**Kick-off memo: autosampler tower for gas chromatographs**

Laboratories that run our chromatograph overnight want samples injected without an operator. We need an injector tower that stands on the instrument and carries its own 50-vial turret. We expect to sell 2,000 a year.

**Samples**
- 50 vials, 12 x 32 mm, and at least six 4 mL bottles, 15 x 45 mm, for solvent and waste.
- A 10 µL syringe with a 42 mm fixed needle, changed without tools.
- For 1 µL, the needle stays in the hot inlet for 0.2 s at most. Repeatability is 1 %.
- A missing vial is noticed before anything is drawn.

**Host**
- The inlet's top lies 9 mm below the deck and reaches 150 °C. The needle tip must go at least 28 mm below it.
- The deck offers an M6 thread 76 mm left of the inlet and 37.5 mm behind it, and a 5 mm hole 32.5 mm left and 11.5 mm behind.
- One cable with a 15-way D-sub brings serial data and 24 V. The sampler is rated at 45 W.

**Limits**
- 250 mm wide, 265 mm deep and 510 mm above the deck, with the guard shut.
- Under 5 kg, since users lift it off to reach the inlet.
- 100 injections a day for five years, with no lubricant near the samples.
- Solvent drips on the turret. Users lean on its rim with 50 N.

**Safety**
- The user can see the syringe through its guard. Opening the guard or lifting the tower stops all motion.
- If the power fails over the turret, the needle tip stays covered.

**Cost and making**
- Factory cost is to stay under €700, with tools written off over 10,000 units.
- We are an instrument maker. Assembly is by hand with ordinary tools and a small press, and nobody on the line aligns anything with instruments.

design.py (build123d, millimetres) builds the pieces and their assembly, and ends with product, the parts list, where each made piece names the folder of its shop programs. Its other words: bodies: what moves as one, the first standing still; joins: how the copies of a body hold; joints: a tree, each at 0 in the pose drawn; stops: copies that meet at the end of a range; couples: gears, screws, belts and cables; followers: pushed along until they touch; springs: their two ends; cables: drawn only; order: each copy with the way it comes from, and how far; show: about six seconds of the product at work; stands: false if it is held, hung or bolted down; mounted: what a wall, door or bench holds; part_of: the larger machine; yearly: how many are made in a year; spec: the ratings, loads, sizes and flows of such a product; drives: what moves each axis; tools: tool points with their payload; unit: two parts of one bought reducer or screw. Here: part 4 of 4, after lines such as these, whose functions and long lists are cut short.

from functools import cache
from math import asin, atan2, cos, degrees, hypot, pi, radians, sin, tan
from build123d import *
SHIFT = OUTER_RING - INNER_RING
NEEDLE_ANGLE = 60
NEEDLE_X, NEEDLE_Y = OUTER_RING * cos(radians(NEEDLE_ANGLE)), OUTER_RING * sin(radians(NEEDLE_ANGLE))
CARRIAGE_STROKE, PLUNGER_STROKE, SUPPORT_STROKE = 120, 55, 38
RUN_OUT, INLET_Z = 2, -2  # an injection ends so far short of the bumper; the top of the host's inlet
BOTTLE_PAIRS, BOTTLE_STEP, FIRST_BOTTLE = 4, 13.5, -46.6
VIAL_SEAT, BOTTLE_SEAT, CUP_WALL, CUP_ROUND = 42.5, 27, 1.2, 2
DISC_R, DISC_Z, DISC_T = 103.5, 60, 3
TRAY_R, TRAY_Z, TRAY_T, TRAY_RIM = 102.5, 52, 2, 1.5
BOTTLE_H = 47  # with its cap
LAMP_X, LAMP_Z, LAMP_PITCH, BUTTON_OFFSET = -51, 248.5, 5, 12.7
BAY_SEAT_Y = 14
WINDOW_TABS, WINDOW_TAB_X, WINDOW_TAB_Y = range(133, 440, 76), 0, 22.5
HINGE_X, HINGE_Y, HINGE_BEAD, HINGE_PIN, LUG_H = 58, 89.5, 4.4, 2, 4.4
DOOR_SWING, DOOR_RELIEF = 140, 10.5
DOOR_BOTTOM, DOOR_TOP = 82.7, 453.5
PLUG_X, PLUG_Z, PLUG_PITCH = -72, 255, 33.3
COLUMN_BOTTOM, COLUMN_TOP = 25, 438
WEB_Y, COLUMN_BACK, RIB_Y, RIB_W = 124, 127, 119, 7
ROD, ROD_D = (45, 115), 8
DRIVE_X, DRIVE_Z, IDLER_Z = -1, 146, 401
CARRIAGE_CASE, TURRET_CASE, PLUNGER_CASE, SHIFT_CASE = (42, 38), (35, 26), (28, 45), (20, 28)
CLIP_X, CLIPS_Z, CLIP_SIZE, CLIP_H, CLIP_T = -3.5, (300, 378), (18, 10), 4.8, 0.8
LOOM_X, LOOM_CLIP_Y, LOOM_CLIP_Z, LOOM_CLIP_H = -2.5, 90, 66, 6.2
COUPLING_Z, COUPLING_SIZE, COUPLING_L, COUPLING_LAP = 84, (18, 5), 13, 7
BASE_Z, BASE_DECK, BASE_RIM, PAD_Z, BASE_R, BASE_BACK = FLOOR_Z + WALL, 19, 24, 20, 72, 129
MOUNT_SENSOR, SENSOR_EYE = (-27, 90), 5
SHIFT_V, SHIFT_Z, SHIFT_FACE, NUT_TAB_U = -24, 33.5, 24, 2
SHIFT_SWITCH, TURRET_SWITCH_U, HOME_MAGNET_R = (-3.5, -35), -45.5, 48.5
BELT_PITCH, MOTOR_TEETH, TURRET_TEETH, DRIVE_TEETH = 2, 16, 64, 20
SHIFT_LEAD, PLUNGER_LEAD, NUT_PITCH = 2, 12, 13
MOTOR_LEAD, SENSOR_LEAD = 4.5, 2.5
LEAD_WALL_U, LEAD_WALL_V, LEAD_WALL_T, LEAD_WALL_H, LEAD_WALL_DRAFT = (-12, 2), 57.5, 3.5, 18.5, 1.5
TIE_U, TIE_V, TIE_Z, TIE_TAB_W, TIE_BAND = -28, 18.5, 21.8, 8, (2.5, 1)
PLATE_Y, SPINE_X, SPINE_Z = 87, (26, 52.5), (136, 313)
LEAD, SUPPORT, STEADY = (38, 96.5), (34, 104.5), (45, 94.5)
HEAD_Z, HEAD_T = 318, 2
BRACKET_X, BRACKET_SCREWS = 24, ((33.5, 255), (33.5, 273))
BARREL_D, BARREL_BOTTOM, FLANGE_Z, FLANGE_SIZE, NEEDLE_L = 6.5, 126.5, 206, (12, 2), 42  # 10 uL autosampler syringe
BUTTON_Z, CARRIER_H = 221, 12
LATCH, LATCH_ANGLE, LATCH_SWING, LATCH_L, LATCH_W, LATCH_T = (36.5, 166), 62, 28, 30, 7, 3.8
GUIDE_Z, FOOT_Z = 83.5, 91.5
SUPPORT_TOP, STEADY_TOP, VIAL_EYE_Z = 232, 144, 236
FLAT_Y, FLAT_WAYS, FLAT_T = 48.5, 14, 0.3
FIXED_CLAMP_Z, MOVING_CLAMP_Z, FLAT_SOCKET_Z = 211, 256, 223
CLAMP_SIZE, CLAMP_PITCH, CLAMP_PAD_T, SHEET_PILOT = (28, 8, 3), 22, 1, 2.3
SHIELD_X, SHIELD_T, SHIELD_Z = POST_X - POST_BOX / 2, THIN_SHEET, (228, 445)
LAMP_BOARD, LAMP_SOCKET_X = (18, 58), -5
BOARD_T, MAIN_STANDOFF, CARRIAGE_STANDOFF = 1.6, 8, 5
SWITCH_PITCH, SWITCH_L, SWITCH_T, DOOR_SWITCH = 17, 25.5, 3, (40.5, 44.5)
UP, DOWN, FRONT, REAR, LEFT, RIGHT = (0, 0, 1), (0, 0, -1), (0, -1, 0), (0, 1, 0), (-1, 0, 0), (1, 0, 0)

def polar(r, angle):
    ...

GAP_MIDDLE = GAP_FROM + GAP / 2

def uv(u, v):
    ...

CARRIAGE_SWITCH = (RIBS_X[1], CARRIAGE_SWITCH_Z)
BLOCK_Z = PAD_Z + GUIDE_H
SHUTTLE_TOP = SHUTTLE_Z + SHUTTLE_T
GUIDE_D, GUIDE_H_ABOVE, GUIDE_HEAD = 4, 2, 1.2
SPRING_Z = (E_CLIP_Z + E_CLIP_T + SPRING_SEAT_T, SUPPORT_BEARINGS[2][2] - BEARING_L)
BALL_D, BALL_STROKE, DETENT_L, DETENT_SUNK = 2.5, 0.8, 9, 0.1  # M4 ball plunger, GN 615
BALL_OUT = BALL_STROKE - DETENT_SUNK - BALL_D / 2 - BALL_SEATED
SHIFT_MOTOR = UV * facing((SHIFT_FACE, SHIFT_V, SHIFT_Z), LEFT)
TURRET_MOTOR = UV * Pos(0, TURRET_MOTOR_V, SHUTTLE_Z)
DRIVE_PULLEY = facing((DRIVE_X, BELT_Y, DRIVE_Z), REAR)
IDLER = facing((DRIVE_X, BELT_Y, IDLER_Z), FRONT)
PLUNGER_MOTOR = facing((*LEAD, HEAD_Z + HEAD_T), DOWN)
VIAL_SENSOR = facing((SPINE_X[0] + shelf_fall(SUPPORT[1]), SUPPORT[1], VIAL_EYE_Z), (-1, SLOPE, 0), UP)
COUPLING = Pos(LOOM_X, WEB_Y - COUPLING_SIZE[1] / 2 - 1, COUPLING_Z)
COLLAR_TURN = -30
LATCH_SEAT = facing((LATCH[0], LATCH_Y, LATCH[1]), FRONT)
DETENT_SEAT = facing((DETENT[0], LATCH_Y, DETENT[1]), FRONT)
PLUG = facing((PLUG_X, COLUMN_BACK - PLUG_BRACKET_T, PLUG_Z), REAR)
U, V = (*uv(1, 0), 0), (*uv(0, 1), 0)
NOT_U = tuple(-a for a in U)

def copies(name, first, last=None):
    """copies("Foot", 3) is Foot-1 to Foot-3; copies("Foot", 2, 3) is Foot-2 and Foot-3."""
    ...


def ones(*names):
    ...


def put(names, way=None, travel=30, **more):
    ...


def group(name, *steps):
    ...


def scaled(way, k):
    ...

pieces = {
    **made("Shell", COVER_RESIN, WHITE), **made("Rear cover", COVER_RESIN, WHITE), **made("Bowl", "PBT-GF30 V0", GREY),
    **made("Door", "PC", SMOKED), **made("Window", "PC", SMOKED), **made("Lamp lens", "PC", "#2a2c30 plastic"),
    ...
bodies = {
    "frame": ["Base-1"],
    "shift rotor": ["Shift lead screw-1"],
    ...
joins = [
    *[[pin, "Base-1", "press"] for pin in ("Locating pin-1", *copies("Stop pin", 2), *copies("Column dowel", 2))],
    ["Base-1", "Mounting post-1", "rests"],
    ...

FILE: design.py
INJECT = NEEDLE_ANGLE - GAP_MIDDLE  # the turret's gap lies under the needle
OUTER_BOTTLE, INNER_BOTTLE = NEEDLE_ANGLE - FIRST_BOTTLE - BOTTLE_STEP / 2, NEEDLE_ANGLE - FIRST_BOTTLE


def joint(name, kind, on, at, axis, moves=None, **more):
    return {"name": name, "type": kind, "on": on, "moves": moves or name, "at": list(at), "axis": list(axis), **more}


joints = [
    joint("ring shift", "slide", "frame", (0, 0, BLOCK_Z), U, "shuttle", range=[0, SHIFT]),
    joint("turret", "hinge", "shuttle", (0, 0, DISC_Z), UP, range=[-180, 180]),  # the controller's range; nothing stops it
    joint("carriage", "slide", "frame", (*ROD, HEAD_Z), UP, range=[-CARRIAGE_STROKE, 0], after={"turret": INJECT}),  # at the top, the park magnet holds it without power
    joint("plunger", "slide", "carriage", (NEEDLE_X, NEEDLE_Y, BUTTON_Z), UP, range=[0, PLUNGER_STROKE]),
    joint("needle support", "slide", "carriage", (*SUPPORT, FOOT_Z), UP, range=[0, SUPPORT_STROKE], holds_by="load"),  # a vial or the inlet pushes it up against its spring
    joint("latch", "hinge", "carriage", LATCH_SEAT.position, FRONT, range=[0, LATCH_SWING], holds_by=["Detent ball-1", "Syringe latch-1"]),
    joint("detent", "slide", "carriage", DETENT_SEAT.position, FRONT, range=[BALL_OUT - BALL_STROKE, BALL_OUT]),
    joint("door", "hinge", "frame", (HINGE_X, HINGE_Y, DOOR_BOTTOM), UP, range=[0, DOOR_SWING], holds_by="hand"),  # magnets keep it shut
    joint("shift rotor", "hinge", "frame", SHIFT_MOTOR.position, U),
    joint("turret rotor", "hinge", "shuttle", TURRET_MOTOR.position, UP),
    joint("carriage rotor", "hinge", "frame", DRIVE_PULLEY.position, FRONT),
    joint("idler", "hinge", "frame", IDLER.position, FRONT),
    joint("plunger rotor", "hinge", "carriage", PLUNGER_MOTOR.position, UP),
]

order = [
    group("base",
          put("Base-1"), put("Locating pin-1", DOWN), put(copies("Stop pin", 2) + copies("Column dowel", 2), UP), put(["Guide rail-1", "Guide block-1"], UP), put(copies("Rail screw", 2), UP),
          put(["Mount sensor-1", "Hall switch-1"], UP), put(copies("Switch screw", 4), UP), put("Loom clip-1", UP), put("Loom clip-3", scaled(V, -1), 15), put("Spindle-1", UP),
          group("shuttle",
                put("Shuttle plate-1"), put("Switch magnet-1", NOT_U, 10), put("Shift nut-1", NOT_U, 10), put(copies("Shift nut screw", 2), NOT_U, 10),
                put(["Turret motor-1", "Turret motor shaft-1"], DOWN), put(copies("Motor guide screw", 2), UP), put("Turret pinion-1", UP), put("Pinion set screw-1", U, 10),
                put("Hall switch-4", UP), put(copies("Turret switch screw", 2), UP), put(copies("Turret switch nut", 2), DOWN, 10), put("Cable tie-1", in_place="tied")),
          put("@shuttle", UP, 80), put(copies("Shuttle screw", 4), UP, 60),
          group("shift drive", put("Shift bracket-1"), put(["Shift motor-1", "Shift lead screw-1"], U, 60), put(copies("Shift motor screw", 4), NOT_U)),
          # The motor's screws are left slack, and are tightened once the bracket is fast and the nut has been run up to the motor
          put("@shift drive", path=[scaled(U, 10), scaled(UP, 70)]), put(copies("Shift bracket screw", 2), UP),
          group("hub",
                put("Hub-1"), put("Hub pin-1", UP), put(["Bearing inner ring-2", "Bearing outer ring-2"], UP), put("Bearing sleeve-1", DOWN),
                put(["Bearing inner ring-1", "Bearing outer ring-1"], DOWN), put("Turret pulley-1", DOWN), put(copies("Pulley screw", 3), DOWN)),
          put("Turret belt-1", in_place="wound"), put("@hub", UP, 50), put("Spindle washer-1", UP), put("Spindle screw-1", UP), put(copies("Turret motor screw", 2), UP),
          group("tray", put("Vial tray-1"), put("Magnet-1", DOWN, 40), put("Vial disc-1", UP), put(copies("Disc screw", 5), UP)),
          put("@tray", UP, 80), put("Dome-1", UP, 40), put("Cap-1", UP)),
    put("@base"),
    group("tower",
          put("Column-1"), put("Top plate-1", UP), put(copies("Top screw", 3), UP), put("Hall switch-2", FRONT), put(copies("Switch screw", 5, 6), FRONT),
          put(["Loom clip-2", "Loom socket-1", *copies("Cable clip", 2)], FRONT),
          group("carriage drive", put(["Carriage motor-1", "Carriage motor shaft-1"]), put(copies("Motor spacer", 4), REAR), put("Drive pulley-1", REAR), put("Drive set screw-1", RIGHT)),
          put("@carriage drive", FRONT, 40), put(copies("Carriage motor screw", 4), REAR, 40),
          group("idler", put("Idler plate-1"), put(["Idler core-1", "Idler pulley-1"], FRONT), put("Idler screw-1", FRONT), put("Idler nut-1", REAR, 10)),
          put("@idler", FRONT), put(copies("Idler plate screw", 4), FRONT),
          group("carriage",
                put("Carriage-1"), put("Latch insert-1", FRONT), put(["Detent case-1", "Detent ball-1"], REAR, 40), put("Guide bush-2", UP, 10),
                *[put(bearing, path=[scaled(UP, 6), scaled(REAR, 30)]) for bearing in copies("Support bearing", 2)],
                group("needle support", put("Support foot-1"), put(ones("Support rod", "Steady rod"), UP), put("Needle guide-1", DOWN)),
                put("@needle support", DOWN, 110), put("Support clip-1", REAR, 10), put("Spring guide-1", UP, 180), put("Support spring-1", UP, 180), put("Spring bearing-1", UP, 115),
                put("Vial sensor-1", LEFT), put(copies("Vial sensor nut", 2), REAR, 12), put(copies("Vial sensor screw", 2), LEFT),
                put("Flange spring-1", FRONT), put("Flange spring screw-1", FRONT),
                # The needle goes into its guide, and the barrel swings into the cradles
                put(["Syringe barrel-1", "Syringe plunger-1"], UP, 20, turn={"at": [NEEDLE_X, PLATE_Y, GUIDE_Z + GUIDE_HEAD + GUIDE_H_ABOVE], "axis": list(RIGHT), "angle": 6}),
                put("Syringe latch-1", FRONT), put("Friction ring-1", FRONT), put("Latch screw-1", FRONT),
                group("carrier", put("Plunger carrier-1"), put("Carrier insert-1", FRONT), put("Plunger nut-1", UP), put(copies("Plunger nut screw", 2), UP)),
                put("@carrier", UP, 110), put("Thumb screw-1", FRONT),
                group("head",
                      put("Head plate-1"), put("Switch magnet-2", RIGHT, 5), put("Guide bush-1", DOWN), put("Stay bush-1", DOWN), put(["Plunger motor-1", "Plunger lead screw-1"], UP, 130),
                      put(copies("Plunger motor screw", 3), DOWN)),
                put("@head", UP, 130), put(copies("Head screw", 4), FRONT),
                group("cable bracket", put("Cable bracket-1"), put(copies("Carriage standoff", 2), LEFT)),
                put("@cable bracket", FRONT, 60), put(copies("Cable bracket screw", 2), FRONT, 60), put("Carriage board-1", RIGHT), put(copies("Carriage board screw", 2), RIGHT),
                group("moving clamp", put("Cable clamp-2"), put("Clamp pad-2", RIGHT)), put("@moving clamp", LEFT), put(copies("Clamp screw", 3, 4), LEFT),
                put("Guide rod-1", UP, 330), put("Stay rod-1", UP, 330), put("Top buffer-1", UP, 130), put("Park magnet-1", UP, 130), put("Stop collar-1", UP, 130),
                put("Bumper-1", DOWN, 190), put("Stop collar-2", DOWN, 190), put(copies("Collar set screw", 2), (*polar(1, COLLAR_TURN - 90), 0), 10)),
          put("@carriage", FRONT, 80), put(["Top screw-4", "Stay screw-1"], UP), put("Carriage belt-1", in_place="wound"), put("Belt jaw-1", FRONT), put(copies("Jaw screw", 2), LEFT, 14),
          put(copies("Jaw nut", 2), RIGHT, 8),
          put("Hall switch-3", DOWN), put(copies("Switch screw", 7, 8), DOWN),
          group("shield", put("Shield-1"), put(copies("Main standoff", 4), RIGHT), put("Main board-1", LEFT), put(copies("Main board screw", 4), LEFT)),
          put("@shield", LEFT), put(copies("Shield screw", 2), LEFT),
          put("Plug bracket-1", REAR), put(copies("Plug bracket screw", 2), LEFT, 55), put("Host plug-1", FRONT, 15), put(copies("Jack post", 2), REAR),
          # The tower's leads and the flat cable are plugged now, before the shell goes on
          group("fixed clamp", put("Cable clamp-1"), put("Clamp pad-1", LEFT)), put("@fixed clamp", RIGHT), put(copies("Clamp screw", 2), RIGHT),
          group("shell",
                put("Shell-1"), put("Rating label-1", RIGHT), put("Magnet-4", FRONT), put(copies("Lamp lens", 3), REAR, 130), put("Lamp board-1", REAR, 130), put(copies("Lamp board screw", 2), REAR, 130),
                put("Window-1", RIGHT, 80), put(copies("Window screw", len(WINDOW_TABS)), REAR, 130),
                group("door", put("Door-1"), put([*copies("Magnet", 2, 3), "Switch magnet-3"], REAR, 10)), put("@door", RIGHT, 60), put("Hinge screw-1", DOWN, 18), put("Hinge screw-2", UP)),
          put("@shell", FRONT, 140), put(copies("Shell screw", 2), REAR, 130)),
    put("@tower", UP, 100), put(copies("Column screw", 3), DOWN),
    put("Loom plug-1", path=[scaled(DOWN, COUPLING_LAP), scaled(FRONT, 20)]),  # one plug joins the base's five leads to the tower, in the open over the disc
    put("Rear cover-1", REAR), put([*copies("Cover screw", 8), *copies("Leg screw", 5)], REAR),
    put("Bowl-1", DOWN, 50), put(copies("Foot", 4), DOWN), put(copies("Foot screw", 4), DOWN), put("Mounting post-1", DOWN, 110),
    *[put([f"{name}-{k}" for name in ("Wash bottle", "Bottle cap", "Diffusion insert")], UP, 50) for k in range(1, 5)],
]

# Sockets of the main board as (y, z): on its inner side below the shield, and on its outer side at the rear edge
INNER_SOCKETS = {"carriage motor": (74, 214), "base": (98, 214), "flat cable": (FLAT_Y, FLAT_SOCKET_Z), "carriage switch": (105, 222), "door switch": (95, 222)}
OUTER_SOCKETS = {"host": (100, 291), "lamps": (100, 366)}
RIDER_SOCKETS = {"flat cable": (FLAT_Y, 276), "plunger motor": (50, 314), "plunger encoder": (55, 305), "vial sensor": (62, 318.5)}
SOCKET_H = 6
INNER_X = SHIELD_X - MAIN_STANDOFF + SOCKET_H
OUTER_X = SHIELD_X - MAIN_STANDOFF - BOARD_T - SOCKET_H
RIDER_X = BRACKET_X + CARRIAGE_STANDOFF + BOARD_T
CHANNEL_Y, LOOM_Y = WEB_Y - CLIP_H / 2, WEB_Y - LOOM_CLIP_H / 2
FLAT_LOOP = 170  # the flat cable's free length from clamp to clamp


def cable(d, stations, finish="black rubber"):
    return {"d": d, "finish": finish, "through": [[body, [round(a, 2) for a in point], [round(a, 3) for a in Vector(way).normalized()]] for body, point, way in stations]}


def lead(d, *runs):
    """A round lead along runs of (body, corner, corner, ...), bent to a radius of over three diameters; between two runs it hangs free."""
    stations, r = [], 3.2 * d
    for body, *corners in runs:
        corners = [Vector(corner) for corner in corners]
        ways = [(b - a).normalized() for a, b in zip(corners, corners[1:])]
        stations.append((body, corners[0], ways[0]))
        for at, before, after in zip(corners[1:], ways, ways[1:]):
            half = radians(before.get_angle(after)) / 2
            middle = [(body, at + (after - before).normalized() * r * (1 / cos(half) - 1), before + after)] if half > pi / 8 else []
            stations += [(body, at - before * r * tan(half), before), *middle, (body, at + after * r * tan(half), after)]
        stations.append((body, corners[-1], ways[-1]))
    return cable(d, stations)


def from_loom_plug(x, d, y):
    """Down between the column's ribs, and forward on the base as far as y."""
    z = BASE_DECK + d / 2 + 0.05
    return (x, LOOM_Y, COUPLING_Z + COUPLING_LAP - COUPLING_L), (x, LOOM_Y, z), (x, y, z)


def up_channel(socket, x, z):
    return (INNER_X, *INNER_SOCKETS[socket]), (-24, *INNER_SOCKETS[socket]), (x, CHANNEL_Y, z)


def at_uv(u, v, z):
    return (*uv(u, v), z)


# From the wall's clip to the tie, 65 mm of the shuttle's leads roll behind the turret motor: on a radius of 13.5 or more, and 2.5 inside the cups' path
WALL_LEAD_V, WALL_LEAD_Z = LEAD_WALL_V - LOOM_CLIP_H / 2, BASE_DECK + CLIP_T + MOTOR_LEAD / 2 + 0.3
TIED_Z, LOOP_U, STACK = TIE_Z + MOTOR_LEAD / 2, -34.2, (MOTOR_LEAD + SENSOR_LEAD) / 2


def into_loop(over):
    return at_uv(LOOP_U + 9, WALL_LEAD_V, WALL_LEAD_Z + over), at_uv(LOOP_U, WALL_LEAD_V - 6.5, WALL_LEAD_Z + over + 0.5)


def out_of_loop(d, over):
    return at_uv(LOOP_U - SHIFT / 2, TIE_V + 9, TIED_Z + over), at_uv(LOOP_U - 2.3, TIE_V + d / 2, TIED_Z + over)


def flat_conductor(y):
    """The loop rolls on a radius of 30 along the nose's wall. Its bottom sinks from z = 162 to 102, which is 17 over the dome."""
    left, right, half = SHIELD_X + FLAT_T / 2, BRACKET_X - FLAT_T / 2, CLAMP_SIZE[1] / 2
    r = (right - left) / 2
    centre = Vector(left + r, y, (FIXED_CLAMP_Z + MOVING_CLAMP_Z - 2 * half - FLAT_LOOP + pi * r) / 2)
    loop = [("frame", centre + Vector(cos(a), 0, sin(a)) * r, (-sin(a), 0, cos(a))) for a in map(radians, (180, 220, 260))]
    return cable(FLAT_T, [("frame", (INNER_X - 1.5, y, FLAT_SOCKET_Z), RIGHT), ("frame", (left, y, FLAT_SOCKET_Z), RIGHT), ("frame", (left + 2.4, y, FLAT_SOCKET_Z - 2.4), DOWN),
                          ("frame", (left, y, FIXED_CLAMP_Z + half), DOWN), *loop,
                          ("carriage", (right, y, MOVING_CLAMP_Z - 24), UP), ("carriage", (right, y, MOVING_CLAMP_Z + half + 0.5), UP),
                          ("carriage", (right + 4, y, MOVING_CLAMP_Z + 9.5), (2, 0, 1)), ("carriage", (RIDER_X + 0.9, y, MOVING_CLAMP_Z + 15), UP)], "#dfe3e8 plastic")


# Supply rails
#   24 V, 2.5 A   from the host through the DA-15 plug and a 3.15 A fuse: the four TMC2226 drivers, 2 A each, and relay K1
#   5 V, 0.5 A    from an LM2594 step-down converter: three encoders, four Hall switches, mount and vial sensors, syringe light
#   3.3 V, 0.1 A  from an AMS1117: STM32F103, MAX3232, interlock gates, status lamps
#   ground        the boards' screw pads tie it to shield, column, base and rods; a core of the host lead to the plug's shell; a drain wire to the plunger motor and head plate
# Loads and inputs
#   carriage motor, set to 1.5 A, and its encoder    driver U7, socket J2; it keeps 31 N at 1000 mm/s
#   turret motor 0.8 A and its encoder               driver U5, socket J3, trunk to the loom plug, round lead with a rolling loop between a clip on the base and a tie on the shuttle
#   shift motor 0.5 A                                driver U6, socket J3, trunk to the loom plug
#   plunger motor, set to 1.3 A, encoder and syringe light    driver U8, socket J4, flat cable to the carriage board; it keeps 17 N at 600 mm/s; the encoder finds home on the lower stop
#   vial sensor                             processor input, socket J4; it sees the support rod rise 4 mm; if the carriage is then lower than -15.5, the pocket is empty
#   turret and shift home switches, mount sensor    processor inputs, socket J3
#   carriage home switch and door switch            processor inputs, sockets J5 and J6
#   three lamps and two buttons             processor pins, socket J7, lead to the lamp board
# Interlock: an open door or a lifted tower switches the turret, shift and plunger drivers off through gate U9. The carriage brakes in 22 ms; after 55 ms
#   gates U10 and U11 block its steps, and its driver goes on holding it. Without power, K1 shorts the motor's coils: the carriage stays on its park magnet,
#   or sinks at about 11 mm/s until the needle support carries it, with the needle covered.
# The sampler has no friction brake, fan or stop button.
cables = [
    lead(5.5, ("frame", (PLUG_X, PLUG.position.Y - 10, PLUG_Z), (PLUG_X, 62, PLUG_Z), (PLUG_X, 62, OUTER_SOCKETS["host"][1]), (PLUG_X, *OUTER_SOCKETS["host"]), (OUTER_X - 1, *OUTER_SOCKETS["host"]))),
    lead(3.5, ("frame", (LAMP_X + LAMP_SOCKET_X, BAY_SEAT_Y + BOARD_T + SOCKET_H, LAMP_Z), (LAMP_X + LAMP_SOCKET_X, 34, LAMP_Z), (-65, 44, 265), (-65, *OUTER_SOCKETS["lamps"]),
               (OUTER_X, *OUTER_SOCKETS["lamps"]))),
    lead(5.5, ("frame", (INNER_X, *INNER_SOCKETS["carriage motor"]), (-14, *INNER_SOCKETS["carriage motor"]), (-14, INNER_SOCKETS["carriage motor"][0], DRIVE_Z + CARRIAGE_CASE[0] / 2))),
    lead(SENSOR_LEAD, ("frame", *up_channel("carriage switch", -6, 240), (-6, CHANNEL_Y, 335), (-6, RIB_Y - 1.5, 350), (-6, RIB_Y - 1.5, 366), (CARRIAGE_SWITCH[0], RIB_Y - 1.5, 366),
                       (CARRIAGE_SWITCH[0], RIB_Y - 1.5, CARRIAGE_SWITCH[1] + SWITCH_L / 2))),
    lead(SENSOR_LEAD, ("frame", *up_channel("door switch", -9, 262), (-9, CHANNEL_Y, COLUMN_TOP - 1.5), (16, DOOR_SWITCH[1], COLUMN_TOP - 1.5),
                       (DOOR_SWITCH[0] - SWITCH_L / 2, DOOR_SWITCH[1], COLUMN_TOP - 1.5))),
    # The trunk, with 16 cores, and the base's leads: turret motor, turret switch, shift switch, shift motor, mount sensor
    lead(6.5, ("frame", (INNER_X, *INNER_SOCKETS["base"]), (-17.5, *INNER_SOCKETS["base"]), (-17.5, 98, 187), (-29, 98, 165), (-29, 98, 122), (LOOM_X, COUPLING.position.Y, 113.5),
               (LOOM_X, COUPLING.position.Y, COUPLING_Z + COUPLING_L))),
    lead(MOTOR_LEAD, ("frame", *from_loom_plug(-3, MOTOR_LEAD, 72), at_uv(32, WALL_LEAD_V, BASE_DECK + MOTOR_LEAD / 2 + 0.05), at_uv(16, WALL_LEAD_V, WALL_LEAD_Z), *into_loop(0)),
         ("shuttle", *out_of_loop(MOTOR_LEAD, 0), at_uv(-TURRET_CASE[0] / 2, TIE_V + MOTOR_LEAD / 2, TIED_Z))),
    lead(SENSOR_LEAD, ("frame", *from_loom_plug(-6.6, SENSOR_LEAD, 75), at_uv(33, WALL_LEAD_V + 3.7, BASE_DECK + SENSOR_LEAD / 2 + 0.05), at_uv(18, WALL_LEAD_V + 3.7, WALL_LEAD_Z + STACK),
                       at_uv(6, WALL_LEAD_V, WALL_LEAD_Z + STACK), *into_loop(STACK)),
         ("shuttle", *out_of_loop(SENSOR_LEAD, STACK), at_uv(TIE_U + 8.5, TIE_V + SENSOR_LEAD / 2, TIED_Z + STACK), at_uv(TIE_U + 8.5, 21.5, SHUTTLE_TOP + 1.5),
          at_uv(TURRET_SWITCH_U, 21.5, SHUTTLE_TOP + 1.5), at_uv(TURRET_SWITCH_U, SWITCH_L / 2, SHUTTLE_TOP + 1.5))),
    lead(SENSOR_LEAD, ("frame", *from_loom_plug(0.6, SENSOR_LEAD, 51.5), at_uv(45, -10.5, PAD_Z + 0.3), at_uv(SHIFT_SWITCH[0], -10.5, PAD_Z + 0.5),
                       at_uv(SHIFT_SWITCH[0], SHIFT_SWITCH[1] + SWITCH_L / 2, PAD_Z + 1.5))),
    lead(3.2, ("frame", *from_loom_plug(3.6, 3.2, 53.5), at_uv(48, 10, PAD_Z + 0.7), at_uv(48, -6, 28), at_uv(48, SHIFT_V + SHIFT_CASE[0] / 2, 28))),
    lead(SENSOR_LEAD, ("frame", from_loom_plug(-9.2, SENSOR_LEAD, 0)[0], (-9.2, LOOM_Y, 40), (-12, 114.5, 25.5), (MOUNT_SENSOR[0], 108.5, PAD_Z + 1.5),
                       (MOUNT_SENSOR[0], MOUNT_SENSOR[1] + SWITCH_L / 2, PAD_Z + 1.5))),
    # On the carriage: plunger motor, its encoder, vial sensor
    lead(3.6, ("carriage", (RIDER_X + SOCKET_H, *RIDER_SOCKETS["plunger motor"]), (49, *RIDER_SOCKETS["plunger motor"]), (49, 50, 340), (LEAD[0], 66, 358), (LEAD[0], LEAD[1] - PLUNGER_CASE[0] / 2, 358))),
    lead(3, ("carriage", (RIDER_X + SOCKET_H, *RIDER_SOCKETS["plunger encoder"]), (50, *RIDER_SOCKETS["plunger encoder"]), (50, 62, 345), (LEAD[0] + 4, 74, 369.5),
             (LEAD[0], LEAD[1] - 0.4 * PLUNGER_CASE[0], 369.5))),
    lead(SENSOR_LEAD, ("carriage", (RIDER_X + 2.4, 62, 324.5), (RIDER_X + 2.4, 62, 333), (16.5, 62, 333), (16.5, 72, 312), (22, 96, 296), (VIAL_SENSOR.position.X - 1.5, SUPPORT[1], 275),
                       (VIAL_SENSOR.position.X - 1.5, SUPPORT[1], VIAL_EYE_Z + SWITCH_L / 2))),
    *[flat_conductor(FLAT_Y + k - (FLAT_WAYS - 1) / 2) for k in range(FLAT_WAYS)],
]

# The carriage's heights at which the needle guide lands on a wash bottle and on the inlet.
# At the bumper the support has used 34.5 of its 38, so the bumper has its 2.3 and more
ON_BOTTLE, ON_INLET, DIPPED, INJECTING = BOTTLE_SEAT + BOTTLE_H - GUIDE_Z, INLET_Z - GUIDE_Z, -42, RUN_OUT - CARRIAGE_STROKE
DIP = [{"move": {"carriage": ON_BOTTLE}, "seconds": 0.1}, {"move": {"carriage": DIPPED, "needle support": ON_BOTTLE - DIPPED}, "seconds": 0.2}]
LIFT = [{"move": {"carriage": ON_BOTTLE, "needle support": 0}, "seconds": 0.2}, {"move": {"carriage": 0}, "seconds": 0.1}]

product = {
    "name": "Gas chromatograph autosampler tower",
    "yearly": 2000,
    "pieces": pieces,
    "bodies": bodies,
    "joins": joins,
    "joints": joints,
    "stops": [
        {"joint": "ring shift", "at": 0, "between": ["Guide block-1", "Stop pin-1"]},
        {"joint": "ring shift", "at": SHIFT, "between": ["Guide block-1", "Stop pin-2"]},
        {"joint": "carriage", "at": 0, "between": ["Head plate-1", "Top buffer-1"]},
        {"joint": "carriage", "at": -CARRIAGE_STROKE, "between": ["Stay bush-1", "Bumper-1"]},
        {"joint": "plunger", "at": 0, "between": ["Plunger carrier-1", "Carriage-1"]},
        {"joint": "plunger", "at": PLUNGER_STROKE, "between": ["Plunger carrier-1", "Head plate-1"]},
        {"joint": "needle support", "at": 0, "between": ["Support clip-1", "Support bearing-1"]},
        {"joint": "needle support", "at": SUPPORT_STROKE, "between": ["Support foot-1", "Carriage-1"]},
        {"joint": "latch", "at": 0, "between": ["Syringe latch-1", "Carriage-1"]},
        {"joint": "latch", "at": LATCH_SWING, "between": ["Syringe latch-1", "Carriage-1"]},
        *[{"joint": "detent", "at": end, "between": ["Detent ball-1", "Detent case-1"]} for end in (BALL_OUT - BALL_STROKE, BALL_OUT)],
        {"joint": "door", "at": 0, "between": ["Door-1", "Shell-1"]},
        {"joint": "door", "at": DOOR_SWING, "between": ["Door-1", "Shell-1"]},
    ],
    "couples": [
        {"follows": "shift rotor", "drive": "ring shift", "ratio": -360 / SHIFT_LEAD, "between": ["Shift lead screw-1", "Shift nut-1"], "unit": True},
        {"follows": "turret rotor", "drive": "turret", "between": ["Turret pinion-1", "Turret pulley-1"], "belt": "Turret belt-1"},
        # The jaw is no wheel: it clamps the belt's straight run to the carriage
        {"follows": "carriage rotor", "drive": "carriage", "ratio": 360 / (DRIVE_TEETH * BELT_PITCH), "between": ["Drive pulley-1", "Belt jaw-1"], "belt": "Carriage belt-1"},
        {"follows": "idler", "drive": "carriage rotor", "between": ["Idler pulley-1", "Drive pulley-1"], "belt": "Carriage belt-1"},
        {"follows": "plunger rotor", "drive": "plunger", "ratio": -360 / PLUNGER_LEAD, "between": ["Plunger lead screw-1", "Plunger nut-1"], "unit": True},
    ],
    "followers": [{"joint": "detent", "between": ["Detent ball-1", "Syringe latch-1"], "toward": 1}],
    "drives": [
        {"joint": "ring shift", "by": ["Shift motor-1", "Shift lead screw-1"], "rated": 15, "peak": 28, "speed": 25},
        {"joint": "turret", "by": ["Turret motor-1", "Turret motor shaft-1"], "rated": 0.3, "peak": 0.5, "speed": 180},
        {"joint": "carriage", "by": ["Carriage motor-1", "Carriage motor shaft-1"], "rated": 25, "peak": 40, "speed": 1000},
        {"joint": "plunger", "by": ["Plunger motor-1", "Plunger lead screw-1"], "rated": 15, "peak": 25, "speed": 600},
    ],
    "tools": [
        {"on": "Syringe barrel-1", "at": [NEEDLE_X, NEEDLE_Y, BARREL_BOTTOM - NEEDLE_L], "payload_kg": 0.01},
        {"on": "Vial tray-1", "at": [0, 0, TRAY_Z], "payload_kg": 0.3},
    ],
    "springs": [{"copy": "Support spring-1", "from": ["needle support", [*SUPPORT, SPRING_Z[0]]], "to": ["carriage", [*SUPPORT, SPRING_Z[1]]]}],
    "cables": cables,
    "order": order,

    "show": [
        # Draw from the outer ring, rinse and draw at the inner ring, inject through the gap
        {"move": {"turret": OUTER_BOTTLE}, "seconds": 0.6},
        *DIP, {"move": {"plunger": 44}, "seconds": 0.3}, *LIFT,
        {"move": {"turret": INNER_BOTTLE, "ring shift": SHIFT}, "seconds": 0.4},
        *DIP, {"move": {"plunger": 0}, "seconds": 0.2}, {"move": {"plunger": 30}, "seconds": 0.2}, *LIFT,
        {"move": {"turret": INJECT, "ring shift": 0}, "seconds": 0.4},
        {"move": {"carriage": ON_INLET}, "seconds": 0.2},
        {"move": {"carriage": INJECTING, "needle support": ON_INLET - INJECTING}, "seconds": 0.1},
        {"move": {"plunger": 0}, "seconds": 0.1},
        {"move": {"carriage": ON_INLET, "needle support": 0}, "seconds": 0.1},
        {"move": {"carriage": 0}, "seconds": 0.2},
        {"move": {"door": 120}, "seconds": 0.6},
        {"move": {"plunger": PLUNGER_STROKE, "latch": LATCH_SWING}, "seconds": 0.7},
        {"move": {"plunger": 0, "latch": 0}, "seconds": 0.5},
        {"move": {"door": 0}, "seconds": 0.4},
        {"move": {"turret": 0}, "seconds": 0.6},
    ],
    "stands": False,
    "mounted": ["Mounting post-1"],
    "part_of": "gas chromatograph",
    "spec": {"grams": 4300, "volts": 24, "watts": 45},
}
